**Hand-over note: racing quadcopter frame, after the visit to the model shop chain**

The customer sells to club pilots who race by live video and build their own craft. They want a 210 mm frame (motor to motor, on the diagonal) with flight controller, power wiring, video transmitter and antenna fitted. The pilot adds motors, speed controllers, propellers, cameras, receiver and battery. Volume is 3,000 a year, mid-priced.

**Must take**
- Motors with M3 bolts on 16 or 19 mm circles, pulling 8 N each, and 5 inch (127 mm) propellers.
- Four speed controllers of 20 A.
- A 3 or 4 cell pack (16.8 V at most), 180 g, 75 x 34 x 35 mm, changed without tools.
- A 12 g flight camera with a 14 mm lens barrel, tilting from level to at least 30 degrees up.
- A 75 g action camera. At hover (about 11,000 rpm), less than a tenth of the motors' shake may reach it.
- Any flight controller on the usual 30.5 mm M3 square.
- A 5.8 GHz, 200 mW video link, with a removable antenna on an SMA thread.

**Targets**
- Frame with its electronics: 175 g at most. Ready to fly, about 550 g.
- Without propellers but with the antenna on, it goes into a case 210 long, 220 wide and 110 mm high.
- At full pull, no motor seat rises more than 0.5 mm.
- A broken arm is changed at the field with hand tools, leaving the other three in place.
- Pilots pick the craft up by the antenna. It must stand that.

**Use**
Outdoors, in sun and wet grass, with frequent crashes.

**The maker**
A small model-aircraft parts works. It has no carbon-fibre sheet, and everything is put together by hand on simple fixtures.

**Design reasoning**

**Loads from the brief**

Four motors give 32 N. On 550 g that is 32 / (0.55 × 9.81) = 5.9 g, so I size for 6 g:
- pack: 0.18 × 9.81 × 6 = 11 N
- action camera: 4.4 N, taken as 4.5 N
- flight camera: 0.7 N
- each arm: 8 N upward at the motor

**Keeping four propellers off each other and off the pack**

1. **A wide X.** In a square X on a 210 diagonal, each motor is 74 mm from the centre line. A 127 mm propeller then reaches to within 11 mm of that line and cuts through a 34 mm pack. I move the motors out to 82.9 mm and closer together lengthwise, at 129 mm. The discs now stay 19.3 mm from the centre line, and the body between them is 36 mm wide. The price is a gap of only 2 mm between front and rear tips.

2. **Four loose arms.** A one-piece X has fewer screws, but one crash scraps all of it. Each arm is a separate plate held by three M3 screws: two 14 mm apart, and one 8.5 mm further inboard. The root holes are close, 3.05 in arm and bottom plate and 3.1 in the board, to protect the 2 mm gap. With full 3.0 screws an arm swings about 0.4 degrees, or 0.5 mm at the motor.

**Holding the arms without a spare plate**

3. **The power board is the upper clamp.** A separate clamp plate of the same outline would weigh 52 cm² × 0.2 cm × 1.4 g/cm³ = 15 g. That takes 165 g to 180 g before its fasteners, which is over the limit. So the 2 mm FR4 board lies on the arms, with lobes over their roots, and the bottom plate lies below.

4. **Sheet and arm thickness.** The maker has no carbon sheet, so all plates are phenolic laminate. Only the arms are bought in, cut from carbon-epoxy. An arm is 3 mm thick and about 20 mm wide on average.
   - Stress across the two screw holes: 8 × 68 / (17.7 × 3² / 6) = 20 MPa. Even tripled at the holes' edges that is 60 MPa, against about 500 MPa for carbon-epoxy.
   - Rise at the motor in phenolic laminate, with a stiffness of about 10 GPa: 8 × 68³ / (3 × 10,000 × 45) = 1.9 mm, which misses the 0.5 mm.
   - Phenolic arms 4 mm thick still rise 0.8 mm. At 5 mm they rise 0.4 mm, but add 21 g and break the mass limit.
   - Carbon-epoxy with fibres along and across the arm is about six times as stiff. At 3 mm it rises 8 × 68³ / (3 × 60,000 × 45) = 0.3 mm, and the four arms weigh only 4 g more than phenolic ones.

**Three floors in 110 mm**

5. **Electronics bay, 13 mm.** The tallest item, a socket on the flight controller, ends 10.1 mm above the power board. That leaves 2.9 mm to the battery plate, but only about 0.5 mm to the front strap that runs under it. Six 5 mm aluminium standoffs carry the battery plate. At 6 g the pack bends it to at most 11 × 58 / 4 / (16.2 × 2² / 6) = 15 MPa across its windows; phenolic laminate bears about 100 MPa. The flight controller stands on 6 mm nylon spacers on the 30.5 mm square. Holes of 4.5 mm in the bottom plate let a driver reach its screws.

6. **Pack on the middle floor.** A side-loading tray would have to fit between the discs. Two 15 mm straps take far less room there: loop tape runs under the plate and over the pack, turns round a buckle and closes with hook tape. The front slots are 23.5 mm long, so that strap can slide. In slots of that length the rear strap could slide back to within 1 mm of the discs, so its slots are 16.5 mm long and hold it forward. A firm foam pad, 3 mm thick, is glued to the plate, because the screw heads under the pack stand 1.65 mm proud. It leaves the heads and the strap slots free, and has two ears on each side. The rear ears carry the pack's edges; the front ones help only when the pack lies well forward.

7. **Cameras at the nose.** Two 40 mm standoffs at the front and two of 20 mm on the battery plate carry a deck. The flight camera's ring hangs below it in a fork, and an M2 set screw holds the 14 mm lens barrel in the ring. A pivot screw squeezes the fork, and two corners of the ring's lug stop it at 0 and 35 degrees. The torque to hold is 0.7 N × 12.6 mm = 9 N mm.

8. **Action camera on rubber.** Bolted to the deck, it would get all the shake. Three hollow silicone dampers carry a floating plate 6.5 mm above. At an estimated 1.5 N/mm each, camera and plate (79 g) float at √(4,500 / 0.079) / 2π = 38 Hz, against 183 Hz at hover. About 1 / ((183/38)² − 1) = 5% gets through. At 6 g the plate sinks 4.5 / 4.5 = 1 mm with the camera over the dampers' centre, and nods if it sits elsewhere.

**Getting the picture out**

9. **Antenna above the pack.** An SMA jack sits in the battery plate's tail. A keyed nylon bush takes its hexagon, so the jack cannot turn when the antenna is screwed on. The bush also insulates the jack, which would matter with carbon plates. A coax stem lifts three wire lobes clear of a 35 mm pack, inside an ASA cap and base with a silicone bumper between them.

**Carrying 80 A**

10. **Planes in place of cables.** The four-layer board with 2 oz copper feeds pads at each arm root. The carbon arms conduct, so the board has no copper on its underside where they lie, and none in any layer within 1 mm of their screws and standoffs. The battery pads are 8 mm across and 3 mm apart. Fused converters give 5 V and 12 V; on 3 cells the 12 V rail follows the pack, a few tenths of a volt below it. Ten thin wires link flight controller and board on the left. The video coax plugs into the transmitter, so the battery plate comes off without soldering. The pilot's battery lead runs aft and is tied to the right tail standoff.

**Making**

- Arms: bought in, cut to our drawing from 3 mm carbon-epoxy plate.
- Plates: routed, with no tooling to pay for. Slots are 2.2 mm or wider. The floating plate's arrow has 0.8 mm corners and needs a 1.5 mm cutter.
- Power board and flight controller: four-layer FR4, etched, with soldered parts, then brushed with waterproof acrylic lacquer, all but the sockets and the pilot's pads.
- Standoffs and tail spacers: turned from 6061-T6 and anodised.
- Ring, fork, buckles and bush: injection moulded in PA6-GF30. Cross holes in ring and fork are drilled afterwards, which saves slides.
- Antenna cap and base: injection moulded in ASA, which stands sunlight.
- Dampers and bumper: pressed silicone.
- Straps: cut and welded tape.
- Lobes: bent copper wire.
- Bought: screws, nuts, nylon spacers and washer, connectors, transmitter, capacitor, coax, heat-shrink tube, self-adhesive foam pad.

**Assembly**

1. Stand the lower screws up through the bottom plate on a fixture. Lower the arms and tail spacers over them, with a fixture pin in each motor bore.
2. Add the power board with its soldered parts and nylon spacers, then the eight arm screws, the standoffs and the locknuts.
3. Fit the flight controller and its wires.
4. Fit jack, foam pad, straps and middle standoffs to the battery plate, screw it down and plug in the coax.
5. Fit lens holder and dampers to the deck, screw it down and button on the floating plate.
6. Solder and pot the antenna in a jig, glue the cap and screw the antenna on.

To change an arm, unbolt the motor and free the speed controller, leaving both on their wires. Then take out the arm's three screws, with pliers on the round standoff so that it doesn't turn with its screw, and draw the arm outward.

**Check against the brief**

- 210 mm diagonal, motor bolts: met. Slots take both circles.
- 5 inch propellers: 2 mm apart at rest; to be tested at full pull. Arm play can take 0.9 mm, but with 2.93 screws loose arms take 2.1 mm and the tips can meet: **missed**. The bent arms lean the motors 0.007 rad inward, which takes about 0.1 mm more if the propeller sits 20 mm above the arm.
- Motor seat rise of 0.5 mm: 0.3 mm calculated for the carbon-epoxy arm alone. That leaves 0.2 mm for the bending of the board and plate that hold it: the whole rise is to be tested.
- Four 20 A controllers: pads provided; heating at 80 A to be tested. The pack's 16.8 V is within the capacitor's 25 V; the converters' rating is still to be fixed.
- Pack without tools: not shown yet. The hook tape's welded lap is 1.5 + 1 = 2.5 mm thick, and the buckle leaves it just 7 − 3 − 1.5 = 2.5 mm. If it jams, the buckle's bars must lie further apart. Strap grip, and the passage of that lap, to be tested with the foam pad in place.
- Camera tilt: met for the ring, 0 to 35 degrees. Friction, and room for the camera's body behind the ring, to be tested.
- Shake below a tenth: 5% calculated; to be tested, since the rubber's stiffness is an estimate.
- 30.5 mm square: met for the fitted controller, **missed** for taller ones. Another one fits only if its parts end within about 10.5 mm of the power board where the front strap passes. Taller ones need longer standoffs, to be worked out within the case's spare 12 mm. The coax needs a new route with them, since its jack rises with the battery plate towards the propeller's height.
- SMA thread: met.
- 5.8 GHz link: the module is rated 200 mW, as asked; range to be tested.
- Frame with its electronics: met by estimate, 165 g; to be weighed with the two changes still to come, which have 10 g to spare.
- Ready to fly at about 550 g: probably **missed** with both cameras. Frame, pack and cameras make 165 + 180 + 75 + 12 = 432 g. That leaves 118 g, and four motors of about 28 g take 112 g of it before controllers, propellers, receiver and wires. Does the buyer's figure count the action camera? Without it, 81 g is left after the motors, or 71 g if the two changes use up their 10 g.
- Case of 210 × 220 × 110 mm: met, 185 × 198 × 98 mm. An action camera left on rests on the dampers' flanges, so with its strap it may be 110 − 58.8 = 51 mm high.
- Arm change: met, with three frame screws and the motor's bolts.
- Lifting by the antenna: 5.4 N on 47 mm² of epoxy is 0.11 MPa; whole path to be tested.
- Sun, wet grass and crashes: to be tested. The boards are open to water, so both are lacquered. Their sockets stay bare, and the pilot's joints need the same lacquer after soldering.
- Price: not costed.
- 3,000 a year, by hand: assembly time to be worked out with the maker.

**Weak spots still open**

- Screws run thinner than 3.0. At 2.93 a loose arm can swing about 1 degree, so the tip gap must be checked after every crash or arm change. The arm screws must be shoulder screws in reamed holes, with a fit to be worked out: close enough to keep the tips apart, yet loose enough for a spare arm's holes to line up with those of plate and board.
- With a pack on, the rear buckle must lie on top, or the propellers can reach it. At the rear end of its slots the discs are 82.9 − √(63.5² − 11.2²) = 20.4 mm from the centre line, and the strap round a 34 mm pack reaches 17 + 1.5 = 18.5 mm. That gap of 1.9 mm must be checked at full pull: a cut strap drops the pack. The front buckle stays at least 48 mm from the motors lengthwise, where the discs are 82.9 − √(63.5² − 48²) = 41 mm from the centre line, out of its reach.
- The foam pad holds the pack only 1.35 mm above the screw heads. Whether a crash can press it down onto them is to be tested: a dented pack can burn.
- The carbon arms conduct. A speed controller tied to one must keep its heat-shrink sleeve, or it can short.
- The coax loops out at the rear left, about 9 mm below a propeller that sits 20 mm above the arm. If a crash can whip it up that far, it must be tied to the left tail standoff.
- The motor branches have no fuses, so a short there can burn wires or pack. Whether a fuse in the pilot's battery lead can guard them and still pass 80 A is to be worked out before release.

To the buyer: I do not release the frame for flight yet. The model that follows doesn't have the shoulder screws or the longer standoffs. The screws must be in, and tested together with arms, rear strap, pad and coating, and the converters' rating and the battery fuse settled, before anyone flies it; the standoffs must be in before it is sold.

design.py (build123d, millimetres) builds the pieces and their assembly, and ends with product, the parts list, where each made piece names the folder of its shop programs. Its other words: bodies: what moves as one, the first standing still; joins: how the copies of a body hold; joints: a tree, each at 0 in the pose drawn; holds_by: the pair that keeps a setting, or hand, or load; stops: copies that meet at the end of a range; cables: drawn only; order: each copy with the way it comes from, and how far; show: about six seconds of the product at work; comes_out: pulls right out; flexes: a piece that bends as the hinge; bends: pressed aside as the other moves; in_place: wound, tied or threaded where it sits; carries: the load of its use; yearly: how many are made in a year; spec: the ratings, loads, sizes and flows of such a product; tools: tool points with their payload. Part 1 of 2:

FILE: design.py
"""210 mm FPV racing quadcopter frame with its boards, straps and antenna; the builder adds motors, speed controllers, propellers, cameras and battery. The nose points to -x."""

import math

from build123d import *


# Stack of plates and standoffs. The frame stands on the tips of its arm screws.
PLATE_T = 2
ARM_T = 3
BOARD_T = 2
POST_D = 5
SHORT_POST = 13
MIDDLE_POST = 20
LONG_POST = ARM_T + BOARD_T + SHORT_POST + PLATE_T + MIDDLE_POST
POST_THREAD = 7  # depth of the M3 thread in each end
POST_PILOT = 10.5  # depth of its tap drill
POST_CHAMFER = 0.2
POST_LEAD_IN = 0.15
LONG_SCREW = 12
SHORT_SCREW = 6
FLOAT_GAP = 6.5
Z_BOARD_TOP = LONG_SCREW
Z_BOARD = Z_BOARD_TOP - BOARD_T
Z_ARM = Z_BOARD - ARM_T
Z_BOTTOM = Z_ARM - PLATE_T
Z_BATTERY = Z_BOARD_TOP + SHORT_POST
Z_BATTERY_TOP = Z_BATTERY + PLATE_T
Z_DECK = Z_ARM + LONG_POST
Z_DECK_TOP = Z_DECK + PLATE_T
Z_FLOAT = Z_DECK_TOP + FLOAT_GAP

# Threads and holes
M2, M2_PITCH, M2_CLEAR = 2, 0.4, 2.2
M3, M3_PITCH, M3_CLEAR = 3, 0.5, 3.2
ROOT_HOLE = 3.05  # a close fit on the three screws of an arm, which can then swing 0.4 degrees at most
BOARD_ROOT_HOLE = 3.1  # the same holes in the power board
TIE_HOLE = 3

# Body in plan
HALF_WIDTH = 18
CORNER_R = 3.5
POST_Y = 14.5
NOSE_X, MIDDLE_X, TAIL_X = -87, -47.5, 70
NOSE_EDGE, NOSE_STEP = -92, 11
WINDOW_R = 2
SLOT_W = 2.2

# Arms: sizes run inboard from the motor's axis, and across
DIAGONAL = 210
MOTOR_X = 64.5
MOTOR_Y = math.sqrt((DIAGONAL / 2) ** 2 - MOTOR_X**2)
ARM_ANGLE = 62.5
ARM_TIP = [(15, 6.5, 4), (8, 12.2, 5), (-9, 13, 5), (-14.5, 8.2, 4)]  # x, half width, corner radius
ARM_ROOT = [(-69, 12, 4), (-81.5, 3.5, 3)]
MOTOR_BORE = 7.5
MOTOR_BOLTS = (16, 19)  # M3 pattern of 22xx motors
ARM_TIE = 25.5
ROOT_SCREW, ROOT_SCREW_HALF = 68, 7
ROOT_POST = 76.5
LOBE_END, LOBE_INNER, LOBE_OUTER = 63, 13, 11.7
LOBE_R, WAIST_R = 4, 10
LOBE_NOTCH_X, LOBE_NOTCH_R = 44.5, 1.5

# Bottom plate
NOSE_WINDOW = (-64, 13, 16)  # x, length, width
NOSE_SLOT = (-82, 2.6, 10.4)
NOSE_HOLE = 4
DRIVER_HOLE = 4.5

# Battery plate
BATTERY_FRONT = -50
BATTERY_WINDOWS = [(-29.7, 10), (-9, 10), (37.5, 21)]  # x, length
BATTERY_WINDOW_W = 15.4
BATTERY_BORE = (-41, 7)  # x, diameter
BATTERY_TIES = [(-40.7, 11.6), (34.3, 10.4)]
BATTERY_TAIL = [(69.5, HALF_WIDTH, 12), (80.5, 14, 5), (84, 9, 3)]
TAIL_NOTCH = (2, 2.5)  # depth, half width
STRAP_SLOTS = [(0.5, 23.5), (45, 16.5)]  # x, length; the short rear ones hold their strap clear of the propellers
STRAP_SLOT_Y = 15
TAIL_SLOT_X, TAIL_SLOT_Y, TAIL_SLOT_L = (65.7, 81), -7, 3.6
TAIL_HOLE = (75, 7.5, 7)  # x, y, diameter

# Foam pad under the pack: thicker than the screws' heads, and clear of them and of the straps
FOAM_X, FOAM_L, FOAM_W, FOAM_T = 13, 96, 23, 3
FOAM_EAR_X, FOAM_EAR_L, FOAM_EAR_W = (-19, 19), 12, 34  # the rear pair carries the pack's edges, the front pair only those of a pack that lies well forward

# Camera deck and floating plate
DECK_WINDOW = (-59, 5.5, 18)
DECK_SPARE = (-66.5, 11, 2)  # x, y, diameter
FLOAT_FRONT, FLOAT_CORNER, FLOAT_REAR = -93, -90.3, -46
FLOAT_FRONT_R = 90
FLOAT_WINDOW = (-63, 14, 10.4)
FLOAT_SLOT_X, FLOAT_SLOT_Y, FLOAT_SLOT_L = -61, 11.2, 14.5
ARROW_TIP, ARROW_BARB, ARROW_END = -90.3, -82, -73.7
ARROW_HEAD, ARROW_SHAFT, ARROW_R = 8.3, 3.4, 0.8
DAMPERS = [(-76.8, -13), (-76.8, 13), (-50.5, 0)]
DAMPER_D, DAMPER_BORE = 8.4, 2.4
DAMPER_NECK, DAMPER_WALL = 6.2, 0.7
DAMPER_SHOULDER = 1
DAMPER_FLANGE, DAMPER_DISH = 1.3, 0.4
DAMPER_SHORE = 40  # 1.5 N/mm each: a 75 g camera floats at 38 Hz, a fifth of the rotors' speed in hover
DAMPER_HOLE = 5.9  # grips the neck
FLOAT_ROCK = 2  # degrees that the dampers let the plate nod

# Lens holder
TILT, TILT_MAX = 25, 35
PIVOT_X, PIVOT_DROP = -72, 2.8
RING_D, RING_BORE, RING_W = 20.6, 16, 5
RING_ARM = 12.6  # pivot to lens axis
RING_FLAT, RING_FLAT_W = 11, 8
LUG_W, LUG_STOP = 3, 5.5
LUG_PLAY = 0.1  # until the pivot screw draws the cheeks in
LAND_H, LAND_R, LAND_ANGLE = 0.3, 1.5, 30  # two lands in the top of the bore seat the 14 mm barrel of an M12 lens
BOSS_H, BOSS_W = 1, 3  # in the bottom of the bore, round the set screw
LENS_SCREW = 5
FORK_X, FORK_SCREW_Y = -70, 11.5
FORK_W, FORK_T = 5, 2
FORK_PAD, FORK_PAD_W = 13, 16  # over the lug's stops
CHEEK_T, CHEEK_R = 2, 2.3
CHEEK_Y = (LUG_W + LUG_PLAY) / 2 + CHEEK_T
Z_PIVOT = Z_DECK - FORK_T - PIVOT_DROP

# Straps: loop tape, pile outward, is welded round the buckle's lower bar, runs through the plate and over the battery's place, and turns back round the upper bar.
# Hook tape is welded to that end, and lies on the pile.
STRAP_W, STRAP_T, STRAP_L = 15, 1.5, 160
STRAP_LAYER = STRAP_T + 0.1
HOOK_T, HOOK_L, HOOK_LAP, HOOK_KNEE = 1, 45, 9, 3
HOOK_LAYER = (STRAP_T + HOOK_T) / 2
WELD_PITCH, WELD_DEPTH = 2, 0.3
WELD_DOT, WELD_DOTS = 1.1, (3, 7)  # at the buckle: size, and count along and across
WELD_RIB, WELD_RIBS = 0.5, 4  # on the lap: width and count
BUCKLE_BAR, BUCKLE_PITCH, BUCKLE_GAP = 3, 7, 16
BUCKLE_CHEEK = (3, 13.5, 5)  # width, length, thickness
BUCKLE_LEAN = 12
WRAP_R = BUCKLE_BAR / 2 + STRAP_T / 2 + 0.05
STRAP_X = (1, 45)
BUCKLE_AT = [(-15.3, 42), (-14.8, 39)]  # y, z
STRAP_CURVES = [[(18.2, 27.6, -3.2), (19, 46.7, 8.5), (7.5, 40.8, 19)], [(21, 29.5, -6), (30.5, 40.5, 4.8), (0.3, 37.5, 11.5)]]  # y, z, radius; negative turns clockwise

# Antenna, on an SMA connector (1/4-36, IEC 61169-15)
ANTENNA_X, ANTENNA_Y = 75.3, -3.5
SMA_D, SMA_PITCH, SMA_AF = 6.35, 0.706, 7.9
SMA_NOSE, SMA_NOSE_L = 4.6, 1.9
JACK_THREAD, JACK_FLANGE, JACK_BODY = 11.5, 2, 6
JACK_TAIL_D, JACK_TAIL_L, JACK_TAIL_DROP = 3.7, 10, 4
JACK_HEADING = -58
BULKHEAD_WASHER = (12, 6.4, 1.6)  # outside, bore, thickness
BUSH_T, BUSH_SOCKET = 1, 1.8  # its flange, and its socket for the jack's hexagon
BUSH_D, BUSH_KEY_W, BUSH_KEY_REACH = 8, 3, 5.6  # its spigot and key in the plate
BUSH_PLAY = 0.1
PANEL_NUT_T = 1.8
COUPLING_L, COUPLING_THREAD, COUPLING_ROUND = 7.5, 4.2, 7.4
PLUG_D, PLUG_L, PLUG_SHOULDER = 5.4, 16.5, 1.2
STEM_D, SHIELD_D, CORE_D = 4.1, 3.6, 0.9  # RG402 with an FEP jacket
STEM_GLUE = 0.15  # play of the base on the stem
NECK_JACKET = 1  # FEP takes no glue: the jacket ends this far inside the neck, and the shield is bare above it
SLEEVE_T, SLEEVE_L = 0.45, 22
COAX_D = 2.5  # RG316
Z_JACK = Z_BATTERY - BUSH_T
Z_PLUG = Z_JACK + JACK_THREAD
Z_STEM = Z_PLUG + 5
Z_BAND = 83.3
BAND_H, BAND_D = 2.5, 34.6
CAP_D, CAP_RIM, CAP_H = 34.2, 3.5, 12.6
DOME_D, DOME_FOOT = 30.4, 4.7  # the dome rises from a sloping shoulder
CAP_WALL = 1.1
CAP_INSIDE_R = 0.6  # inside the shoulder, where rim and dome meet
BASE_DISH, NECK_D, NECK_DROP = 6, 7.5, 10
SPIGOT_D, SPIGOT_H = 31.9, 4
DRAFT = 1
LOBE_WIRE, LOBE_RADIUS, LOBE_BEND, LOBE_TILT, LOBE_SPAN = 0.8, 13, 1.2, 40, 105  # one wavelength of 5.8 GHz in all
Z_FEED = 84.5

# Electronics
BOARD_TAIL_HALF = 17.5
BOARD_FRONT, BOARD_FRONT_R = -41, 80
FC_SIZE, FC_T, FC_R, FC_PITCH = 36, 1.2, 3, 30.5  # 30.5 mm flight controller pattern
SPACER_L, SPACER_AF = 6, 5.5
Z_FC = Z_BOARD_TOP + SPACER_L
Z_FC_TOP = Z_FC + FC_T
SH_PITCH, SH_DEPTH, SH_H = 1, 4.25, 2.9  # JST SH, side entry
SH_POCKET, SH_PROUD, SH_GRIP = 3, 2, 0.04
WIRE_D = 0.8
# Sockets: ways, x and y of the middle of the mouth, and the turn that brings the mouth round from -y
UPPER_SOCKET = (14, 1, -17.3, 0)
LOWER_SOCKET = (8, -4, -17.3, 0)
RADIO_SOCKET = (4, -17.3, -7, -90)
HARNESS_SOCKET = (10, 4.5, -8.5, 0)
CAMERA_SOCKET = (6, -41.5, 0, -90)
CAN_D, CAN_L, CAN_LEADS, CAN_LEAD_D, CAN_SETBACK = 8, 11.5, 3.5, 0.6, 2
CAN_AT, CAN_TURN = (45.7, -7.8), 18
CAN_HOLE = 0.8
CAN_VENT = (5, 0.3, 0.1)  # length, width and depth of the scores in its top
BATTERY_PADS, BATTERY_PAD = (30.5, 5.5), 8  # surface pads, large enough for 80 A and 3 apart
BUZZER_HOLES, BUZZER_HOLE = [(-26.5, 4), (-21.5, 4)], 0.8
MOTOR_NUMBERS = (4, 2, 1, 3)  # Quad-X outputs of the front left, front right, rear right and rear left motor
VTX_AT, VTX_SIZE = (61, 1), (16, 22)
VTX_LIFT, VTX_ROW, VTX_SHIELD = 2, 13, 2
VTX_OUTLET = (3.5, -4, 5.5)  # the mouth of its coax socket
MMCX_NOSE, MMCX_NOSE_L, MMCX_RING = 2.4, 2.7, 2.8  # MMCX, IEC 61169-52
MMCX_BODY, MMCX_TAIL, MMCX_L = 3.6, 3.2, 7

UP = (Align.CENTER, Align.CENTER, Align.MIN)
DOWN = (Align.CENTER, Align.CENTER, Align.MAX)
FLIP, TO_LEFT = (180, 0, 0), (90, 0, 0)
QUARTERS = [(-1, -1), (-1, 1), (1, 1), (1, -1)]


def polar(radius, angle):
    return Vector(radius * math.cos(math.radians(angle)), radius * math.sin(math.radians(angle)))


def on_arm(inboard, across=0, sx=1, sy=1):
    """A place in plan, measured from a motor's axis along its arm, and across it away from the waist."""
    p = Vector(MOTOR_X, MOTOR_Y) - polar(inboard, ARM_ANGLE) + polar(across, ARM_ANGLE - 90)
    return (sx * p.X, sy * p.Y)


def pair(x, y):
    return [(x, -y), (x, y)]


ROOT_SCREWS = [on_arm(ROOT_SCREW, side * ROOT_SCREW_HALF, sx, sy) for sx, sy in QUARTERS for side in (-1, 1)]
ROOT_POSTS = [on_arm(ROOT_POST, 0, sx, sy) for sx, sy in QUARTERS]
TAIL_POSTS = pair(TAIL_X, POST_Y)
SHORT_POSTS = ROOT_POSTS + TAIL_POSTS
MIDDLE_POSTS = pair(MIDDLE_X, POST_Y)
LONG_POSTS = pair(NOSE_X, POST_Y)
FC_POSTS = [(sx * FC_PITCH / 2, sy * FC_PITCH / 2) for sx, sy in QUARTERS]
FORK_SCREWS = pair(FORK_X, FORK_SCREW_Y)
CAN_HOLES = [tuple(Vector(CAN_AT) + polar(side * CAN_LEADS / 2, CAN_TURN))[:2] for side in (-1, 1)]


def rounded(corners):
    """A sketch through corners (x, y, radius)."""
    with BuildSketch(mode=Mode.PRIVATE) as sketch:
        Polygon(*[c[:2] for c in corners], align=None)
        for x, y, radius in corners:
            if radius:
                fillet(sketch.vertices().sort_by_distance((x, y, 0))[0], radius)
    return sketch.sketch


def both_sides(half):
    """Completes the corners of a left-right symmetric outline, given from rear to front on the +y side."""
    return half + [(x, -y, r) for x, y, r in reversed(half) if y]


def lobes():
    """Corners of the two lobes over the arm roots and of the waist between them, from rear to front."""
    inner = on_arm(LOBE_END, -LOBE_INNER)
    waist = inner[0] - (inner[1] - HALF_WIDTH) / math.tan(math.radians(ARM_ANGLE))
    rear = [(*on_arm(LOBE_END, LOBE_OUTER), 1), (*inner, LOBE_R), (waist, HALF_WIDTH, WAIST_R)]
    return rear + [(-x, y, r) for x, y, r in reversed(rear)]


def keyhole(play=0):
    """The outline of the jack bush's spigot, with its key toward -x."""
    with BuildSketch(mode=Mode.PRIVATE) as sketch:
        Circle((BUSH_D + play) / 2)
        RectangleRounded(BUSH_KEY_REACH + play / 2, BUSH_KEY_W + play, 1.1, align=(Align.MAX, Align.CENTER))
    return sketch.sketch


# ---------------------------------------------------------------- laminate plates and carbon arms


def make_arm():
    with BuildPart() as arm:
        with BuildSketch():
            add(rounded(both_sides(ARM_TIP + ARM_ROOT)))
            with PolarLocations(sum(MOTOR_BOLTS) / 4, 4, start_angle=45):
                SlotCenterToCenter((MOTOR_BOLTS[1] - MOTOR_BOLTS[0]) / 2, M3_CLEAR, mode=Mode.SUBTRACT)
        extrude(amount=ARM_T)
        Hole(MOTOR_BORE / 2)
        with Locations((-ARM_TIE, 0)):
            Hole(TIE_HOLE / 2)
        with Locations(*pair(-ROOT_SCREW, ROOT_SCREW_HALF), (-ROOT_POST, 0)):
            Hole(ROOT_HOLE / 2)
    return arm.part


def make_bottom_plate():
    notch, ear = (LOBE_NOTCH_X, HALF_WIDTH, LOBE_NOTCH_R), NOSE_X - CORNER_R
    nose = [(ear, HALF_WIDTH, 3), (ear, NOSE_STEP + 2, 1.5), (NOSE_EDGE, NOSE_STEP, 1.5)]
    with BuildPart() as plate:
        with BuildSketch():
            add(rounded(both_sides([(TAIL_X + CORNER_R, HALF_WIDTH, CORNER_R), notch, *lobes(), (-notch[0], *notch[1:]), *nose])))
            with Locations((NOSE_WINDOW[0], 0)):
                RectangleRounded(*NOSE_WINDOW[1:], WINDOW_R, mode=Mode.SUBTRACT)
            with Locations((NOSE_SLOT[0], 0)):
                SlotOverall(NOSE_SLOT[2], NOSE_SLOT[1], rotation=90, mode=Mode.SUBTRACT)
                Circle(NOSE_HOLE / 2, mode=Mode.SUBTRACT)
        extrude(amount=PLATE_T)
        with Locations(*ROOT_SCREWS, *ROOT_POSTS):
            Hole(ROOT_HOLE / 2)
        with Locations(*TAIL_POSTS, *LONG_POSTS, *MIDDLE_POSTS):
            Hole(M3_CLEAR / 2)
        with Locations(*FC_POSTS):  # a driver reaches the flight controller's screws
            Hole(DRIVER_HOLE / 2)
    return plate.part


def make_battery_plate():
    end, ear = BATTERY_TAIL[-1][0], MIDDLE_X - CORNER_R
    side = [*reversed(BATTERY_TAIL), (ear, HALF_WIDTH, 3), (ear, NOSE_STEP + 1, 1.5), (BATTERY_FRONT, NOSE_STEP - 1, 1.5)]
    notch = [(end, ANTENNA_Y - TAIL_NOTCH[1], 1), (end - TAIL_NOTCH[0], ANTENNA_Y, 1.5), (end, ANTENNA_Y + TAIL_NOTCH[1], 1)]
    with BuildPart() as plate:
        with BuildSketch():
            add(rounded(both_sides(side) + notch))
            for x, length in BATTERY_WINDOWS:
                with Locations((x, 0)):
                    RectangleRounded(length, BATTERY_WINDOW_W, WINDOW_R, mode=Mode.SUBTRACT)
            for x, length in STRAP_SLOTS:
                with Locations(*pair(x, STRAP_SLOT_Y)):
                    SlotOverall(length, SLOT_W, mode=Mode.SUBTRACT)
            with Locations(*[(x, TAIL_SLOT_Y) for x in TAIL_SLOT_X]):
                SlotOverall(TAIL_SLOT_L, SLOT_W, mode=Mode.SUBTRACT)
            add(keyhole(BUSH_PLAY).translate((ANTENNA_X, ANTENNA_Y, 0)), mode=Mode.SUBTRACT)
        extrude(amount=PLATE_T)
        with Locations(*SHORT_POSTS, *MIDDLE_POSTS):
            Hole(M3_CLEAR / 2)
        with Locations(*[p for tie in BATTERY_TIES for p in pair(*tie)]):
            Hole(TIE_HOLE / 2)
        with Locations((BATTERY_BORE[0], 0)):
            Hole(BATTERY_BORE[1] / 2)
        with Locations(TAIL_HOLE[:2]):  # for the receiver's aerials
            Hole(TAIL_HOLE[2] / 2)
    return plate.part


def make_camera_deck():
    with BuildPart() as deck:
        with BuildSketch():
            with Locations(((NOSE_X + MIDDLE_X) / 2, 0)):
                RectangleRounded(MIDDLE_X - NOSE_X + 2 * CORNER_R, 2 * HALF_WIDTH, CORNER_R)
            with Locations((DECK_WINDOW[0], 0)):
                RectangleRounded(*DECK_WINDOW[1:], WINDOW_R, mode=Mode.SUBTRACT)
        extrude(amount=PLATE_T)
        with Locations(*LONG_POSTS, *MIDDLE_POSTS):
            Hole(M3_CLEAR / 2)
        with Locations(*DAMPERS):
            Hole(DAMPER_HOLE / 2)
        with Locations(*FORK_SCREWS):
            Hole(M2_CLEAR / 2)
        with Locations(*pair(*DECK_SPARE[:2])):
            Hole(DECK_SPARE[2] / 2)
    return deck.part


def make_floating_plate():
    arrow = [(ARROW_END, ARROW_SHAFT, ARROW_R), (ARROW_BARB, ARROW_SHAFT, 0), (ARROW_BARB, ARROW_HEAD, ARROW_R), (ARROW_TIP, 0, ARROW_R)]
    with BuildPart() as plate:
        with BuildSketch():
            add(rounded(both_sides([(FLOAT_REAR, HALF_WIDTH, CORNER_R), (FLOAT_CORNER, HALF_WIDTH, 2), (FLOAT_FRONT, 0, FLOAT_FRONT_R)])))
            add(rounded(both_sides(arrow)), mode=Mode.SUBTRACT)
            with Locations((FLOAT_WINDOW[0], 0)):
                RectangleRounded(*FLOAT_WINDOW[1:], ARROW_R, mode=Mode.SUBTRACT)
            with Locations(*pair(FLOAT_SLOT_X, FLOAT_SLOT_Y)):
                SlotOverall(FLOAT_SLOT_L, SLOT_W, mode=Mode.SUBTRACT)
        extrude(amount=PLATE_T)
        with Locations(*DAMPERS):
            Hole(DAMPER_HOLE / 2)
    return plate.part


# ---------------------------------------------------------------- circuit boards


def make_power_board():
    tail = [(TAIL_X + CORNER_R, BOARD_TAIL_HALF, 3), (LOBE_NOTCH_X, BOARD_TAIL_HALF, LOBE_NOTCH_R)]
    with BuildPart() as board:
        extrude(rounded(both_sides([*tail, *lobes(), (BOARD_FRONT, 0, BOARD_FRONT_R)])), BOARD_T, dir=(0, 0, 1))
        with Locations(*ROOT_SCREWS, *ROOT_POSTS):
            Hole(BOARD_ROOT_HOLE / 2)
        with Locations(*TAIL_POSTS, *FC_POSTS):
            Hole(M3_CLEAR / 2)
        with Locations(*CAN_HOLES):
            Hole(CAN_HOLE / 2)
        with Locations(*BUZZER_HOLES):
            Hole(BUZZER_HOLE / 2)
    return board.part


def make_flight_controller():
    with BuildPart() as board:
        with BuildSketch():
            RectangleRounded(FC_SIZE, FC_SIZE, FC_R)
        extrude(amount=FC_T)
        with Locations(*FC_POSTS):
            Hole(M3_CLEAR / 2)
    return board.part


# ---------------------------------------------------------------- turned pieces


def standoff(length, bore=M3):
    """A round post, tapped M3 from both ends; a short one is bored right through."""
    with BuildPart() as post:
        Cylinder(POST_D / 2, length, align=UP)
        chamfer(post.edges().filter_by(GeomType.CIRCLE), POST_CHAMFER)
        for end in (Plane.XY.offset(length), Plane.XY.rotated((180, 0, 0))):
            with Locations(end):
                CounterSinkHole(bore / 2, bore / 2 + POST_LEAD_IN, min(POST_THREAD, length), counter_sink_angle=90)
                if length > 2 * POST_THREAD:
                    Hole((M3 - M3_PITCH) / 2, POST_PILOT)
    return post.part


def make_long_standoff():
    return standoff(LONG_POST)


def make_middle_standoff():
    return standoff(MIDDLE_POST)


def make_short_standoff():
    return standoff(SHORT_POST)


def make_tail_spacer():
    return standoff(ARM_T, M3_CLEAR)


# ---------------------------------------------------------------- moulded pieces


def make_damper():
    """A thin shell that gives at its shoulders, open underneath. Its middle lies on z = 0."""
    outer, waist, belly = DAMPER_D / 2, DAMPER_NECK / 2, FLOAT_GAP / 2
    neck, top, bore = belly + PLATE_T, belly + PLATE_T + DAMPER_FLANGE, waist - DAMPER_WALL
    outside = [(outer, belly, DAMPER_SHOULDER), (waist, belly, 0), (waist, neck, 0), (outer, neck, 0.3), (outer, top, 0.6)]
    inside = [(bore, belly - DAMPER_WALL, 0.5), (outer - DAMPER_WALL, belly - DAMPER_WALL, DAMPER_SHOULDER - DAMPER_WALL)]
    crown = [(bore, top, 1), (DAMPER_BORE / 2, top - DAMPER_DISH, 0.4), (DAMPER_BORE / 2, neck, 0.2), (bore, neck, 0.4)]
    lower = [(r, -z, radius) for r, z, radius in reversed([*outside, (bore, top, 0.3), *inside])]
    with BuildPart() as damper:
        with BuildSketch(Plane.XZ):
            add(rounded(outside + crown + inside + lower))
        revolve(axis=Axis.Z)
    return damper.part


def make_lens_ring(drilled=True):
    """The pivot is the y axis; the lens looks to -x. Two corners of the lug stop it level and fully raised."""
    raised = [tuple(Vector(x, PIVOT_DROP).rotate(Axis.Z, TILT_MAX))[:2] for x in (0, -LUG_STOP)]
    root = RING_BORE / 2 + 1 - RING_ARM
    with BuildPart() as ring:
        with BuildSketch(Plane.YZ):
            with Locations((0, -RING_ARM)):
                Circle(RING_D / 2)
                Rectangle(RING_FLAT_W, RING_FLAT, align=(Align.CENTER, Align.MAX))
        extrude(amount=RING_W / 2, both=True)
        with BuildSketch(Plane.XZ):
            Polygon((RING_W / 2, root), (RING_W / 2, -1), (LUG_STOP, 1), (LUG_STOP, PIVOT_DROP), (0, PIVOT_DROP), *raised, (raised[1][0] + 0.9, -PIVOT_DROP), (-RING_W / 2, -PIVOT_DROP), (-RING_W / 2, root), align=None)
        extrude(amount=LUG_W / 2, both=True)
        with Locations(Plane.YZ.shift_origin((0, 0, -RING_ARM))):
            Hole(RING_BORE / 2)
        with BuildSketch(Plane.YZ.shift_origin((0, 0, -RING_ARM))):
            with PolarLocations(RING_BORE / 2 - LAND_H + LAND_R, 2, 90 - LAND_ANGLE, 4 * LAND_ANGLE):
                Circle(LAND_R)
            Circle(RING_BORE / 2 + 1, mode=Mode.INTERSECT)
            with Locations((0, BOSS_H - RING_BORE / 2)):
                Trapezoid(BOSS_W + 4 * BOSS_H, BOSS_H, math.degrees(math.atan(1 / 2)), align=(Align.CENTER, Align.MAX))
        extrude(amount=RING_W / 2, both=True)
        if drilled:
            with Locations(Plane.XZ):
                Hole(M2_CLEAR / 2)
            with Locations((0, 0, -RING_ARM - RING_FLAT)):  # tapped for the set screw
                Cylinder(M2 / 2, RING_FLAT, align=UP, mode=Mode.SUBTRACT)
    return ring.part


def make_lens_fork(drilled=True):
    """The pivot is the y axis; the base lies under the deck, high enough for a key to pass its screws' heads."""
    screws = [(x - PIVOT_X, y) for x, y in FORK_SCREWS]
    with BuildPart() as fork:
        with BuildSketch(Plane.XY.offset(PIVOT_DROP)):
            with Locations((FORK_X - PIVOT_X, 0)):
                SlotCenterToCenter(2 * FORK_SCREW_Y, FORK_W, rotation=90)
            RectangleRounded(FORK_PAD, FORK_PAD_W, 1)
            with Locations(*screws):
                Circle(M2_CLEAR / 2, mode=Mode.SUBTRACT)
        extrude(amount=FORK_T)
        with BuildSketch(Plane.XZ):
            Circle(CHEEK_R)
            Polygon((-CHEEK_R, 0), (CHEEK_R, 0), (CHEEK_R + 0.5, PIVOT_DROP), (-CHEEK_R - 0.5, PIVOT_DROP), align=None)
            if drilled:
                Circle(M2_CLEAR / 2, mode=Mode.SUBTRACT)
        extrude(amount=CHEEK_Y, both=True)
        with Locations((0, 0, PIVOT_DROP)):
            Box(FORK_PAD, LUG_W + LUG_PLAY, 2 * FORK_PAD, align=DOWN, mode=Mode.SUBTRACT)
    return fork.part


def make_buckle():
    """Two bars along x between two cheeks; it lies flat, with its middle on z = 0."""
    width, length, thickness = BUCKLE_CHEEK
    with BuildPart() as buckle:
        with BuildSketch(Plane.YZ.offset(BUCKLE_GAP / 2)):
            SlotOverall(length, thickness)
        extrude(amount=width)
        fillet(buckle.edges().filter_by(Plane.YZ), 1.2)
        mirror(about=Plane.YZ)
        with BuildSketch(Plane.YZ):
            with Locations((-BUCKLE_PITCH / 2, 0), (BUCKLE_PITCH / 2, 0)):
                Circle(BUCKLE_BAR / 2)
        extrude(amount=(BUCKLE_GAP + width) / 2, both=True)
    return buckle.part


def make_jack_bush():
    """The plate lies on z = 0."""
    outside, bore, _ = BULKHEAD_WASHER
    with BuildPart() as bush:
        Cylinder(outside / 2, BUSH_T + BUSH_SOCKET, align=DOWN)
        extrude(keyhole(), PLATE_T - BUSH_PLAY, dir=(0, 0, 1))
        chamfer(bush.faces().sort_by(Axis.Z)[-1].outer_wire().edges(), 0.3)
        with BuildSketch(Plane.XY.offset(-BUSH_T)):
            RegularPolygon((SMA_AF + BUSH_PLAY) / 2, 6, major_radius=False, rotation=JACK_HEADING)
        extrude(amount=-BUSH_SOCKET, mode=Mode.SUBTRACT)
        Hole(bore / 2)
    return bush.part


def dome_radius(rim, rise):
    return (rim**2 + rise**2) / (2 * rise)


def make_antenna_cap():
    """Its rim lies on z = 0."""
    outer, inner, lean = CAP_D / 2, SPIGOT_D / 2 + 0.05, math.tan(math.radians(DRAFT))
    ball = dome_radius(DOME_D / 2, CAP_H - DOME_FOOT)
    centre, ledge = Vector(0, CAP_H - ball), CAP_RIM - CAP_WALL / 2
    shoulder, foot = Vector(outer - CAP_RIM * lean, CAP_RIM), Vector(DOME_D / 2, DOME_FOOT)
    knee, nook = centre + (foot - centre) * (1 - CAP_WALL / ball), Vector(inner - ledge * lean, ledge)
    with BuildPart() as cap:
        with BuildSketch(Plane.XZ) as section:
            with BuildLine():
                Polyline(knee, nook, (inner, 0), (outer, 0), shoulder, foot)
                RadiusArc(foot, (0, CAP_H), -ball)
                Line((0, CAP_H), (0, CAP_H - CAP_WALL))
                RadiusArc((0, CAP_H - CAP_WALL), knee, ball - CAP_WALL)
            make_face()
            for corner, radius in ((shoulder, 1.5), (foot, 3), (nook, CAP_INSIDE_R)):
                fillet(section.vertices().sort_by_distance(corner)[0], radius)
        revolve(axis=Axis.Z)
    return cap.part


def make_antenna_base():
    """A dish with a neck for the stem, and a spigot for band and cap; the band's seat lies on z = 0."""
    outer, spigot, lean = CAP_D / 2, SPIGOT_D / 2, math.tan(math.radians(DRAFT))
    land = 0.5
    ball = dome_radius(outer, BASE_DISH - land)
    centre, bore, neck, wall = ball - BASE_DISH, (STEM_D + STEM_GLUE) / 2, NECK_D / 2, spigot - CAP_WALL
    under = lambda r, radius: (r, centre - math.sqrt(radius**2 - r**2))
    with BuildPart() as base:
        with BuildSketch(Plane.XZ) as section:
            with BuildLine():
                Polyline(under(bore, ball - CAP_WALL), (bore + 5 * lean, -NECK_DROP), (neck - 4 * lean, -NECK_DROP), under(neck, ball))
                RadiusArc(under(neck, ball), (outer, -land), -ball)
                Polyline((outer, -land), (outer, 0), (spigot, 0), (spigot - (SPIGOT_H - 0.3) * lean, SPIGOT_H - 0.3), (spigot - 0.4, SPIGOT_H), (wall + SPIGOT_H * lean, SPIGOT_H), under(wall, ball - CAP_WALL))
                RadiusArc(under(wall, ball - CAP_WALL), under(bore, ball - CAP_WALL), ball - CAP_WALL)
            make_face()
            for corner, radius in (((neck, -NECK_DROP), 1.2), (under(neck, ball), CAP_WALL / 2), (under(wall, ball - CAP_WALL), CAP_WALL / 2)):
                fillet(section.vertices().sort_by_distance((*corner, 0))[0], radius)
        revolve(axis=Axis.Z)
    return base.part


def make_antenna_band():
    """The rubber bumper that lies trapped between cap and base."""
    with BuildPart() as band:
        Cylinder(BAND_D / 2, BAND_H, align=UP)
        fillet(band.edges().filter_by(GeomType.CIRCLE), 0.4)
        Hole(SPIGOT_D / 2)
    return band.part


# ---------------------------------------------------------------- wire and webbing


def lobe_corners():
    """Start, two corners and end of a lobe in its own plane: from the shield out along +x, round, and in to the core."""
    tilt = math.radians(LOBE_TILT)
    drop = (SHIELD_D + LOBE_WIRE) / 2 / math.cos(tilt)
    stop = (CORE_D / 2 + LOBE_WIRE / 2 * math.sin(tilt)) / math.cos(tilt)
    return Vector(-1, -drop), Vector(math.sqrt(LOBE_RADIUS**2 - drop**2), -drop), polar(LOBE_RADIUS, LOBE_SPAN), polar(stop, LOBE_SPAN)


def lobe_path():
    start, first, second, end = lobe_corners()
    with BuildLine(mode=Mode.PRIVATE) as path:
        Line(start, first)
        RadiusArc(first, second, -LOBE_RADIUS)
        Line(second, end)
        for corner in (first, second):
            fillet(path.vertices().sort_by_distance(corner)[0], LOBE_BEND)
    return path.wire()


def make_antenna_lobe():
    path = lobe_path()
    with BuildPart() as lobe:
        with BuildSketch(Plane(lobe_corners()[0], z_dir=(1, 0, 0))):
            Circle(LOBE_WIRE / 2)
        sweep(path=path)
    return lobe.part


def strap_course(k):
    """What the loop tape of strap k passes round, as (centre, radius), from its welded end, which has radius 0, to the curve that its other end points at."""
    lower, upper = (Vector(BUCKLE_AT[k]) + polar(side * BUCKLE_PITCH / 2, 90 - BUCKLE_LEAN) for side in (-1, 1))
    under = [(Vector(side * (STRAP_SLOT_Y - WRAP_R), Z_BATTERY + 0.7), WRAP_R) for side in (-1, 1)]
    curves = [(Vector(y, z), radius) for y, z, radius in STRAP_CURVES[k]]
    welded_end = Vector(-STRAP_SLOT_Y - STRAP_LAYER, Z_BATTERY_TOP + 0.3)
    return [(welded_end, 0), (lower, -WRAP_R), *under, *curves, (upper, -WRAP_R), (curves[-1][0], -curves[-1][1] - STRAP_LAYER)]


def hook_course(k):
    """The same for the hook tape: along the lap, down over the loop tape's end, and back along the pile."""
    start, end = runs_of(strap_course(k), STRAP_L)[-1]
    along = (end - start).normalized()
    out = along.rotate(Axis.Z, 90)
    on_pile = [(Vector(y, z), -radius - HOOK_LAYER) for y, z, radius in reversed(STRAP_CURVES[k][1:])]
    return [(end - along * HOOK_LAP + out * HOOK_LAYER, 0), (end + out * (HOOK_LAYER - HOOK_KNEE), -HOOK_KNEE), *on_pile]


def runs_of(course, length):
    """The straight runs of a tape, as (start, end): the tangents between the curves of its course, the last cut to the tape's length."""
    runs, left, before = [], length, 0
    for (a, ra), (b, rb) in zip(course, course[1:]):
        heading = math.degrees(math.atan2((b - a).Y, (b - a).X) - math.asin((rb - ra) / (b - a).length))
        start, end = a + polar(ra, heading - 90), b + polar(rb, heading - 90)
        left -= (end - start).length + math.radians((heading - before) % math.copysign(360, ra)) * ra
        runs.append((start, end))
        before = heading
    return [*runs[:-1], (start, end + polar(left, heading))]


def weld_marks(size, count):
    """The dents of the welding horn, as (along the tape from its start, across it, length, width)."""
    return [((i + 0.75) * WELD_PITCH, (j - (count[1] - 1) / 2) * WELD_PITCH, *size) for i in range(count[0]) for j in range(count[1])]


STRAP_MARKS = weld_marks((WELD_DOT, WELD_DOT), WELD_DOTS)
HOOK_MARKS = weld_marks((WELD_RIB, STRAP_W - WELD_PITCH), (WELD_RIBS, 1))


def tape(course, length, thickness, marks):
    """Drawn in its own x-y plane, with its width along z; the marks lie in the smooth back of its first run."""
    runs = runs_of(course, length)
    along = (runs[0][1] - runs[0][0]).normalized()
    back = along.rotate(Axis.Z, 90)
    with BuildPart() as webbing:
        with BuildLine() as path:
            for start, end in runs:
                Line(start, end)
            for (start, end), (onward, _) in zip(runs, runs[1:]):
                TangentArc(end, onward, tangent=end - start)
        with BuildSketch(Plane(runs[0][0], x_dir=(0, 0, 1), z_dir=along)):
            Rectangle(STRAP_W, thickness)
        sweep(path=path.wire())
        with BuildSketch(Plane(runs[0][0] + back * thickness / 2, x_dir=along, z_dir=back)):
            with Locations(*[mark[:2] for mark in marks]):
                Rectangle(*marks[0][2:])
        extrude(amount=-WELD_DEPTH, mode=Mode.SUBTRACT)
    return webbing.part


def make_front_strap():
    return tape(strap_course(0), STRAP_L, STRAP_T, STRAP_MARKS)


def make_rear_strap():
    return tape(strap_course(1), STRAP_L, STRAP_T, STRAP_MARKS)


def make_front_hook_tape():
    return tape(hook_course(0), HOOK_L, HOOK_T, HOOK_MARKS)


def make_rear_hook_tape():
    return tape(hook_course(1), HOOK_L, HOOK_T, HOOK_MARKS)


# ---------------------------------------------------------------- bought parts


def make_foam_pad():
    """In the battery plate's coordinates in plan; it lies on z = 0."""
    with BuildPart() as pad:
        with BuildSketch():
            with Locations((FOAM_X, 0)):
                RectangleRounded(FOAM_L, FOAM_W, WINDOW_R)
            with Locations(*[(x, 0) for x in FOAM_EAR_X]):
                RectangleRounded(FOAM_EAR_L, FOAM_EAR_W, WINDOW_R)
            with Locations(*pair(*BATTERY_TIES[1])):  # leaves the tie holes free
                Circle(TIE_HOLE, mode=Mode.SUBTRACT)
        extrude(amount=FOAM_T)
    return pad.part


def turned(*profile):
    with BuildPart(mode=Mode.PRIVATE) as part:
        with BuildSketch(Plane.XZ):
            Polygon(*profile, align=None)
        revolve(axis=Axis.Z)
    return part.part


def hexagon(across, bottom, height):
    """A hexagon bar with turned corners."""
    r, cone = 0.58 * across, 0.06 * across
    with BuildPart(mode=Mode.PRIVATE) as part:
        with BuildSketch(Plane.XY.offset(bottom)):
            RegularPolygon(across / 2, 6, major_radius=False)
        extrude(amount=height)
        add(turned((0, bottom), (0.49 * across, bottom), (r, bottom + cone), (r, bottom + height - cone), (0.49 * across, bottom + height), (0, bottom + height)), mode=Mode.INTERSECT)
    return part.part


def screw(d, length, head_d, head_h, rim, crown, key):
    with BuildPart() as part:
        with BuildSketch(Plane.XZ):
            with BuildLine():
                Polyline((crown / 2, head_h), (0, head_h), (0, -length), (0.38 * d, -length), (d / 2, 0.12 * d - length), (d / 2, 0), (head_d / 2, 0), (head_d / 2, rim))
                RadiusArc((head_d / 2, rim), (crown / 2, head_h), -0.6 * head_d)
            make_face()
        revolve(axis=Axis.Z)
        with BuildSketch(Plane.XY.offset(head_h)):
            RegularPolygon(key / 2, 6, major_radius=False)
        extrude(amount=-0.6 * head_h, mode=Mode.SUBTRACT)
    return part.part


def make_button_screw(length):
    return screw(M3, length, 5.7, 1.65, 0.25, 2.5, 2)  # ISO 7380


def make_fork_screw():
    return screw(M2, 6, 4, 1.6, 0.7, 2.4, 1.3)  # ISO 7045


def make_pivot_screw():
    return screw(M2, 10, 3.8, 2, 1.8, 3.5, 1.5)  # ISO 4762


def make_set_screw():
    with BuildPart() as part:  # ISO 4026
        add(turned((0, 0), (0, -LENS_SCREW), (0.75, -LENS_SCREW), (M2 / 2, 0.25 - LENS_SCREW), (M2 / 2, 0)))
        with BuildSketch():
            RegularPolygon(0.45, 6, major_radius=False)
        extrude(amount=-1.2, mode=Mode.SUBTRACT)
    return part.part


def make_nut(d, across, height, collar=0):
    with BuildPart() as nut:
        add(hexagon(across, 0, height))
        if collar:
            with Locations((0, 0, height)):
                Cone(0.47 * across, 0.4 * across, collar, align=UP)
        Hole(d / 2)
    return nut.part


def make_nylon_spacer():
    with BuildPart() as spacer:
        add(hexagon(SPACER_AF, 0, SPACER_L))
        Hole(M3 / 2)
    return spacer.part


def make_socket(ways):
    """JST SH, side entry: it stands on z = 0, with its mouth at y = 0, open to -y."""
    width = (ways + 1) * SH_PITCH + 1
    with BuildPart() as socket:
        Box(width, SH_DEPTH, SH_H, align=(Align.CENTER, Align.MIN, Align.MIN))
        with Locations((0, 0, SH_H / 2)):
            Box(width - 1.2, SH_POCKET, SH_H - 1, align=(Align.CENTER, Align.MIN, Align.CENTER), mode=Mode.SUBTRACT)
        with Locations((0, SH_DEPTH + 0.35)), GridLocations(SH_PITCH, 0, ways, 1):  # solder tails
            Box(0.25, 0.7, 0.3, align=UP)
    return socket.part


def make_plug(ways):
    """JST SH crimp housing, in the coordinates of its socket."""
    width = (ways + 1) * SH_PITCH
    with BuildPart() as plug:
        with Locations((0, 0, SH_H / 2)):
            Box(width - 0.2 + SH_GRIP, SH_POCKET - 0.1, SH_H - 1, align=(Align.CENTER, Align.MIN, Align.CENTER))
            Box(width + 0.6, SH_PROUD, SH_H - 0.2, align=(Align.CENTER, Align.MAX, Align.CENTER))
        with Locations((0, -SH_PROUD, SH_H / 2)), GridLocations(SH_PITCH, 0, ways, 1):  # wire entries
            Box(WIRE_D, 2, 1.2, mode=Mode.SUBTRACT)
        with Locations((0, -0.5, SH_H - 0.1)), GridLocations(SH_PITCH, 0, ways, 1):  # windows of the contacts' lances
            Box(0.5, 0.6, 0.6, mode=Mode.SUBTRACT)
    return plug.part


def make_capacitor():
    """A radial electrolytic that lies along -y, with its leads bent down through the board at the origin."""
    r = CAN_D / 2
    with BuildPart() as can:
        with BuildSketch(Plane.XY.offset(r)):
            add(rounded([(0, -CAN_SETBACK, 0), (0, -CAN_SETBACK - CAN_L + 0.2, 0), (r - 0.9, -CAN_SETBACK - CAN_L + 0.2, 0), (r - 0.9, -CAN_SETBACK - CAN_L, 0), (r, -CAN_SETBACK - CAN_L, 0.6), (r, -CAN_SETBACK, 0.6)]))
            with Locations((r + 0.4, -CAN_SETBACK - 2)):  # the crimp that holds its seal
                Circle(0.8, mode=Mode.SUBTRACT)
        revolve(axis=Axis((0, 0, r), (0, 1, 0)))
        with BuildSketch(Plane.XZ.offset(CAN_SETBACK + CAN_L - 0.2).shift_origin((0, 0.2 - CAN_SETBACK - CAN_L, r))):
            for turn in (45, -45):
                Rectangle(*CAN_VENT[:2], rotation=turn)
        extrude(amount=-CAN_VENT[2], mode=Mode.SUBTRACT)
        for x in (-CAN_LEADS / 2, CAN_LEADS / 2):
            with BuildLine() as lead:
                FilletPolyline((x, 0, -BOARD_T - 1), (x, 0, r), (x, -CAN_SETBACK - 0.5, r), radius=1)
            with BuildSketch(Plane((x, 0, -BOARD_T - 1))):
                Circle(CAN_LEAD_D / 2)
            sweep(path=lead.wire())
    return can.part


def make_transmitter():
    """A shielded board on two rows of pins, with its MMCX socket toward -y."""
    (length, width), (x, y, z) = VTX_SIZE, VTX_OUTLET
    with BuildPart() as module:
        with GridLocations(VTX_ROW, 0, 2, 1):
            Box(2, 8, VTX_LIFT, align=UP)
        with Locations((0, 0, VTX_LIFT)):
            Box(length, width, 1, align=UP)
        with Locations((0, y + 4, VTX_LIFT + 1)):
            Box(length - 2, width / 2 - y - 5, VTX_SHIELD, align=(Align.CENTER, Align.MIN, Align.MIN))
        with Locations((x, y + 2, VTX_LIFT + 1)):
            Box(4, 4, z + 1 - VTX_LIFT, align=UP)
        add(Location(VTX_OUTLET, TO_LEFT) * mmcx_nose(0.02), mode=Mode.SUBTRACT)
    return module.part


def mmcx_nose(play=0):
    """The nose of an MMCX plug with its split snap ring, from z = 0 down; with play, the socket's bore."""
    r, ring, tip = MMCX_NOSE / 2 + play, MMCX_RING / 2 + play, -MMCX_NOSE_L - play
    return turned((0, 0), (r, 0), (r, -1), (ring, -1.3), (ring, -1.6), (r, -2.1), (r, tip), (0, tip))


def make_coax_plug():
    """Crimped on the coax; its shoulder meets the socket at z = 0."""
    with BuildPart() as plug:
        Cylinder(MMCX_TAIL / 2, MMCX_L, align=UP)
        Cylinder(MMCX_BODY / 2, MMCX_L / 3, align=UP)
        add(mmcx_nose())
        with Locations((0, 0, MMCX_L)):
            Cylinder(COAX_D / 2, MMCX_L / 2, align=DOWN, mode=Mode.SUBTRACT)
    return plug.part


def make_bulkhead_washer():
    outside, bore, thickness = BULKHEAD_WASHER
    with BuildPart() as washer:
        Cylinder(outside / 2, thickness, align=UP)
        fillet(washer.edges().filter_by(GeomType.CIRCLE), 0.4 * thickness)
        Hole(bore / 2)
    return washer.part


def make_bulkhead_jack():
    """Right-angle SMA jack: its flange bears at z = 0, its crimp tail points to +x."""
    with BuildPart() as jack:
        Cylinder(SMA_D / 2, JACK_THREAD, align=UP)
        chamfer(jack.edges().sort_by(Axis.Z)[-1], 0.4)
        add(hexagon(SMA_AF, -JACK_FLANGE, JACK_FLANGE))
        with Locations((0, 0, -JACK_FLANGE)):
            Box(JACK_BODY, JACK_BODY, JACK_BODY - 1, align=DOWN)
        with BuildSketch(Plane.YZ):
            with Locations((0, -JACK_TAIL_DROP - 0.5)):
                Circle(JACK_TAIL_D / 2)
        extrude(amount=JACK_TAIL_L)
        with Locations((0, 0, JACK_THREAD)):
            Cylinder(SMA_NOSE / 2, SMA_NOSE_L, align=DOWN, mode=Mode.SUBTRACT)
    return jack.part


def make_lead_sleeve():
    """Shrunk over the jack's tail and the coax; z runs from the jack's axis outward."""
    big, small, start, end = JACK_TAIL_D / 2, COAX_D / 2, JACK_BODY / 2 + 2, JACK_TAIL_L + 6
    with BuildPart() as sleeve:
        add(turned((big, start), (big + SLEEVE_T, start), (big + SLEEVE_T, JACK_TAIL_L + 0.3), (small + SLEEVE_T, JACK_TAIL_L + 1.5), (small + SLEEVE_T, end), (small, end), (small, JACK_TAIL_L + 1.2), (big, JACK_TAIL_L)))
    return sleeve.part


def make_antenna_plug():
    """The body of the SMA plug; its shoulder seats on the jack at z = 0."""
    nose_r, shoulder = SMA_NOSE / 2 - 0.03, SMA_D / 2 - 0.1
    with BuildPart() as plug:
        add(turned((0, -SMA_NOSE_L), (nose_r, -SMA_NOSE_L), (nose_r, 0), (shoulder, 0), (shoulder, PLUG_SHOULDER), (PLUG_D / 2, PLUG_SHOULDER), (PLUG_D / 2, PLUG_L), (0, PLUG_L)))
        with Locations((0, 0, Z_STEM - Z_PLUG)):
            Cylinder(SHIELD_D / 2 + 0.03, PLUG_L, align=UP, mode=Mode.SUBTRACT)
    return plug.part


def make_coupling_nut():
    """Captive on the plug, in the same coordinates."""
    with BuildPart() as nut:
        add(hexagon(SMA_AF, 1.3 - COUPLING_THREAD, COUPLING_L - 2.3))
        with Locations((0, 0, -COUPLING_THREAD)):
            Cylinder(COUPLING_ROUND / 2, COUPLING_L, align=UP)
            Cylinder(SMA_D / 2, COUPLING_THREAD + PLUG_SHOULDER, align=UP, mode=Mode.SUBTRACT)
        Hole(PLUG_D / 2 + 0.05)
    return nut.part


def make_antenna_stem():
    """Jacketed coax, stripped to its shield at both ends and to its core at the top; z = 0 is its lower end."""
    jacket, bare, feed = Z_PLUG + PLUG_L - Z_STEM, Z_BAND - NECK_DROP + NECK_JACKET - Z_STEM, Z_FEED - Z_STEM
    with BuildPart() as stem:
        add(turned((0, 0), (SHIELD_D / 2, 0), (SHIELD_D / 2, jacket), (STEM_D / 2, jacket), (STEM_D / 2, bare), (SHIELD_D / 2, bare), (SHIELD_D / 2, feed - 1), (CORE_D / 2, feed - 1), (CORE_D / 2, feed + 1.5), (0, feed + 1.5)))
    return stem.part


def make_stem_sleeve():
    """Shrunk over plug and stem, in the plug's coordinates."""
    big, small, start = PLUG_D / 2, STEM_D / 2, COUPLING_L - COUPLING_THREAD + 0.1
    with BuildPart() as sleeve:
        add(turned((big, start), (big + 0.8, start), (big + 0.8, start + 0.8), (big + SLEEVE_T, start + 1.8), (big + SLEEVE_T, PLUG_L + 0.2), (small + SLEEVE_T, PLUG_L + 1.5), (small + SLEEVE_T, start + SLEEVE_L), (small, start + SLEEVE_L), (small, PLUG_L + 1), (big, PLUG_L)))
    return sleeve.part


def at(place, z, turn=(0, 0, 0)):
    return Location((*place, z), turn)


def socket_place(socket, z, under=False):
    return Location((socket[1], socket[2], z), (0, 0, socket[3])) * Rot(0, 180 * under, 0)

ANTENNA = (ANTENNA_X, ANTENNA_Y)

if __name__ == "__main__":
    arm, damper, buckle, lobe = make_arm(), make_damper(), make_buckle(), make_antenna_lobe()
    long_post, middle_post, short_post, tail_spacer = make_long_standoff(), make_middle_standoff(), make_short_standoff(), make_tail_spacer()
    long_screw, short_screw, fork_screw = make_button_screw(LONG_SCREW), make_button_screw(SHORT_SCREW), make_fork_screw()
    locknut, nylon_nut, fork_nut = make_nut(M3, 5.5, 2.4, 1.6), make_nut(M3, 5.5, 2.4), make_nut(M2, 4, 1.6)
    nylon_spacer, nylon_screw = make_nylon_spacer(), screw(M3, LONG_SCREW, 5.6, 2.4, 1, 3.2, 2)
    pivot = Location((PIVOT_X, 0, Z_PIVOT))
    tilted = pivot * Rot(0, TILT, 0)
    ring_flat = tilted * Location((0, 0, -RING_ARM - RING_FLAT), FLIP)
    jack = at(ANTENNA, Z_JACK, (0, 0, JACK_HEADING))
    upper, lower, harness = socket_place(UPPER_SOCKET, Z_FC_TOP), socket_place(LOWER_SOCKET, Z_FC, True), socket_place(HARNESS_SOCKET, Z_BOARD_TOP)
    assembly = Compound(children=[
        Location((0, 0, Z_BOTTOM)) * make_bottom_plate(),  # Bottom plate-1
        *[at(on_arm(0, 0, sx, sy), Z_ARM, (0, 0, sy * (90 + sx * (ARM_ANGLE - 90)))) * arm for sx, sy in QUARTERS],  # Arm
        *[at(p, Z_ARM) * tail_spacer for p in TAIL_POSTS],  # Tail spacer
        Location((0, 0, Z_BOARD)) * make_power_board(),  # Power board-1
        *[at(p, Z_BOARD_TOP) * long_screw for p in ROOT_SCREWS],  # Arm screw
        *[at(p, Z_BOTTOM, FLIP) * locknut for p in ROOT_SCREWS],  # Arm nut
        *[at(p, Z_BOARD_TOP) * short_post for p in SHORT_POSTS],  # Short standoff
        *[at(p, Z_BOTTOM, FLIP) * long_screw for p in SHORT_POSTS],  # Stack screw
        *[at(p, Z_ARM) * long_post for p in LONG_POSTS],  # Long standoff
        *[at(p, Z_BATTERY_TOP) * middle_post for p in MIDDLE_POSTS],  # Middle standoff
        *[at(p, Z_BOTTOM, FLIP) * short_screw for p in LONG_POSTS],  # Standoff screw
        *[at(p, Z_BATTERY, FLIP) * short_screw for p in MIDDLE_POSTS],  # Standoff screw
        *[at(p, Z_BATTERY_TOP) * short_screw for p in SHORT_POSTS],  # Standoff screw
        *[at(p, Z_DECK_TOP) * short_screw for p in LONG_POSTS + MIDDLE_POSTS],  # Standoff screw
        at(CAN_AT, Z_BOARD_TOP, (0, 0, CAN_TURN)) * make_capacitor(),  # Capacitor-1
        socket_place(CAMERA_SOCKET, Z_BOARD_TOP) * make_socket(CAMERA_SOCKET[0]),  # Camera socket-1
        harness * make_socket(HARNESS_SOCKET[0]),  # Harness socket-1
        harness * make_plug(HARNESS_SOCKET[0]),  # Harness plug-1
        at(VTX_AT, Z_BOARD_TOP) * make_transmitter(),  # Video transmitter-1
        at(VTX_AT, Z_BOARD_TOP) * Location(VTX_OUTLET, TO_LEFT) * make_coax_plug(),  # Coax plug-1
        *[at(p, Z_BOARD_TOP) * nylon_spacer for p in FC_POSTS],  # Nylon spacer
        *[at(p, Z_BOARD, FLIP) * nylon_screw for p in FC_POSTS],  # Nylon screw
        Location((0, 0, Z_FC)) * make_flight_controller(),  # Flight controller-1
        *[at(p, Z_FC_TOP) * nylon_nut for p in FC_POSTS],  # Nylon nut
        upper * make_socket(UPPER_SOCKET[0]),  # Upper socket-1
        upper * make_plug(UPPER_SOCKET[0]),  # Upper plug-1
        lower * make_socket(LOWER_SOCKET[0]),  # Lower socket-1
        lower * make_plug(LOWER_SOCKET[0]),  # Lower plug-1
        socket_place(RADIO_SOCKET, Z_FC_TOP) * make_socket(RADIO_SOCKET[0]),  # Receiver socket-1
        Location((0, 0, Z_BATTERY)) * make_battery_plate(),  # Battery plate-1
        Location((0, 0, Z_BATTERY_TOP)) * make_foam_pad(),  # Foam pad-1
        Location(Plane.YZ.offset(STRAP_X[0])) * make_front_strap(),  # Front strap-1
        Location(Plane.YZ.offset(STRAP_X[1])) * make_rear_strap(),  # Rear strap-1
        Location(Plane.YZ.offset(STRAP_X[0])) * make_front_hook_tape(),  # Front hook tape-1
        Location(Plane.YZ.offset(STRAP_X[1])) * make_rear_hook_tape(),  # Rear hook tape-1
        *[Location((x, *p), (90 - BUCKLE_LEAN, 0, 0)) * buckle for x, p in zip(STRAP_X, BUCKLE_AT)],  # Buckle
        Location((0, 0, Z_DECK)) * make_camera_deck(),  # Camera deck-1
        *[at(p, Z_DECK_TOP + FLOAT_GAP / 2) * damper for p in DAMPERS],  # Damper
        Location((0, 0, Z_FLOAT)) * make_floating_plate(),  # Floating plate-1
        pivot * make_lens_fork(),  # Lens fork-1
        *[at(p, Z_DECK - FORK_T, FLIP) * fork_screw for p in FORK_SCREWS],  # Fork screw
        *[at(p, Z_DECK_TOP) * fork_nut for p in FORK_SCREWS],  # Fork nut
        tilted * make_lens_ring(),  # Lens ring-1
        ring_flat * make_set_screw(),  # Lens screw-1
        pivot * Location((0, -CHEEK_Y, 0), (90, 0, 0)) * make_pivot_screw(),  # Pivot screw-1
        pivot * Location((0, CHEEK_Y, 0), (-90, 0, 0)) * make_nut(M2, 4, 1.6, 0.6),  # Pivot nut-1
        at(ANTENNA, Z_BATTERY) * make_jack_bush(),  # Jack bush-1
        at(ANTENNA, Z_BATTERY_TOP) * make_bulkhead_washer(),  # Bulkhead washer-1
        jack * make_bulkhead_jack(),  # Bulkhead jack-1
        jack * Location((0, 0, -JACK_TAIL_DROP - 0.5), (0, 90, 0)) * make_lead_sleeve(),  # Lead sleeve-1
        at(ANTENNA, Z_BATTERY_TOP + BULKHEAD_WASHER[2]) * make_nut(SMA_D, SMA_AF, PANEL_NUT_T),  # Bulkhead nut-1
        at(ANTENNA, Z_PLUG) * make_antenna_plug(),  # Antenna plug-1
        at(ANTENNA, Z_PLUG, (0, 0, 45)) * make_coupling_nut(),  # Coupling nut-1
        at(ANTENNA, Z_PLUG) * make_stem_sleeve(),  # Stem sleeve-1
        at(ANTENNA, Z_STEM) * make_antenna_stem(),  # Antenna stem-1
        at(ANTENNA, Z_BAND) * make_antenna_base(),  # Antenna base-1
        *[at(ANTENNA, Z_FEED, (0, 0, turn)) * Rot(LOBE_TILT, 0, 0) * lobe for turn in (0, 120, 240)],  # Antenna lobe
        at(ANTENNA, Z_BAND) * make_antenna_band(),  # Antenna band-1
        at(ANTENNA, Z_BAND + BAND_H) * make_antenna_cap(),  # Antenna cap-1
    ])


def copies(name, first, last=None):
    return [f"{name}-{k}" for k in (range(first, last + 1) if last else range(1, first + 1))]


def thread(male, d, pitch, z0, z1):
    return {"male": male, "d": d, "pitch": pitch, "from": [0, 0, z0], "to": [0, 0, z1]}


def carbon(folder):
    return {"folder": folder, "material": "phenolic laminate", "finish": "#3b3838 plastic"}


def anodised(folder):
    return {"folder": folder, "material": "aluminium 6061-T6", "finish": "#c4162c anodised aluminium"}


def black(standard):
    return {"bought": standard, "finish": "blackened steel"}


def sh(kind, ways):
    return {"bought": f"JST SH {kind}, {ways} ways, 1 mm pitch, 1 A", "material": "PA6", "finish": "#f1ece0 plastic", "grams": round(0.02 * ways, 2)}


def pin(socket, z, k):
    """Where wire k, counted from the front, leaves the plug in a socket that faces left."""
    return [socket[1] + (k - (socket[0] - 1) / 2) * SH_PITCH, socket[2] - SH_PROUD, z]
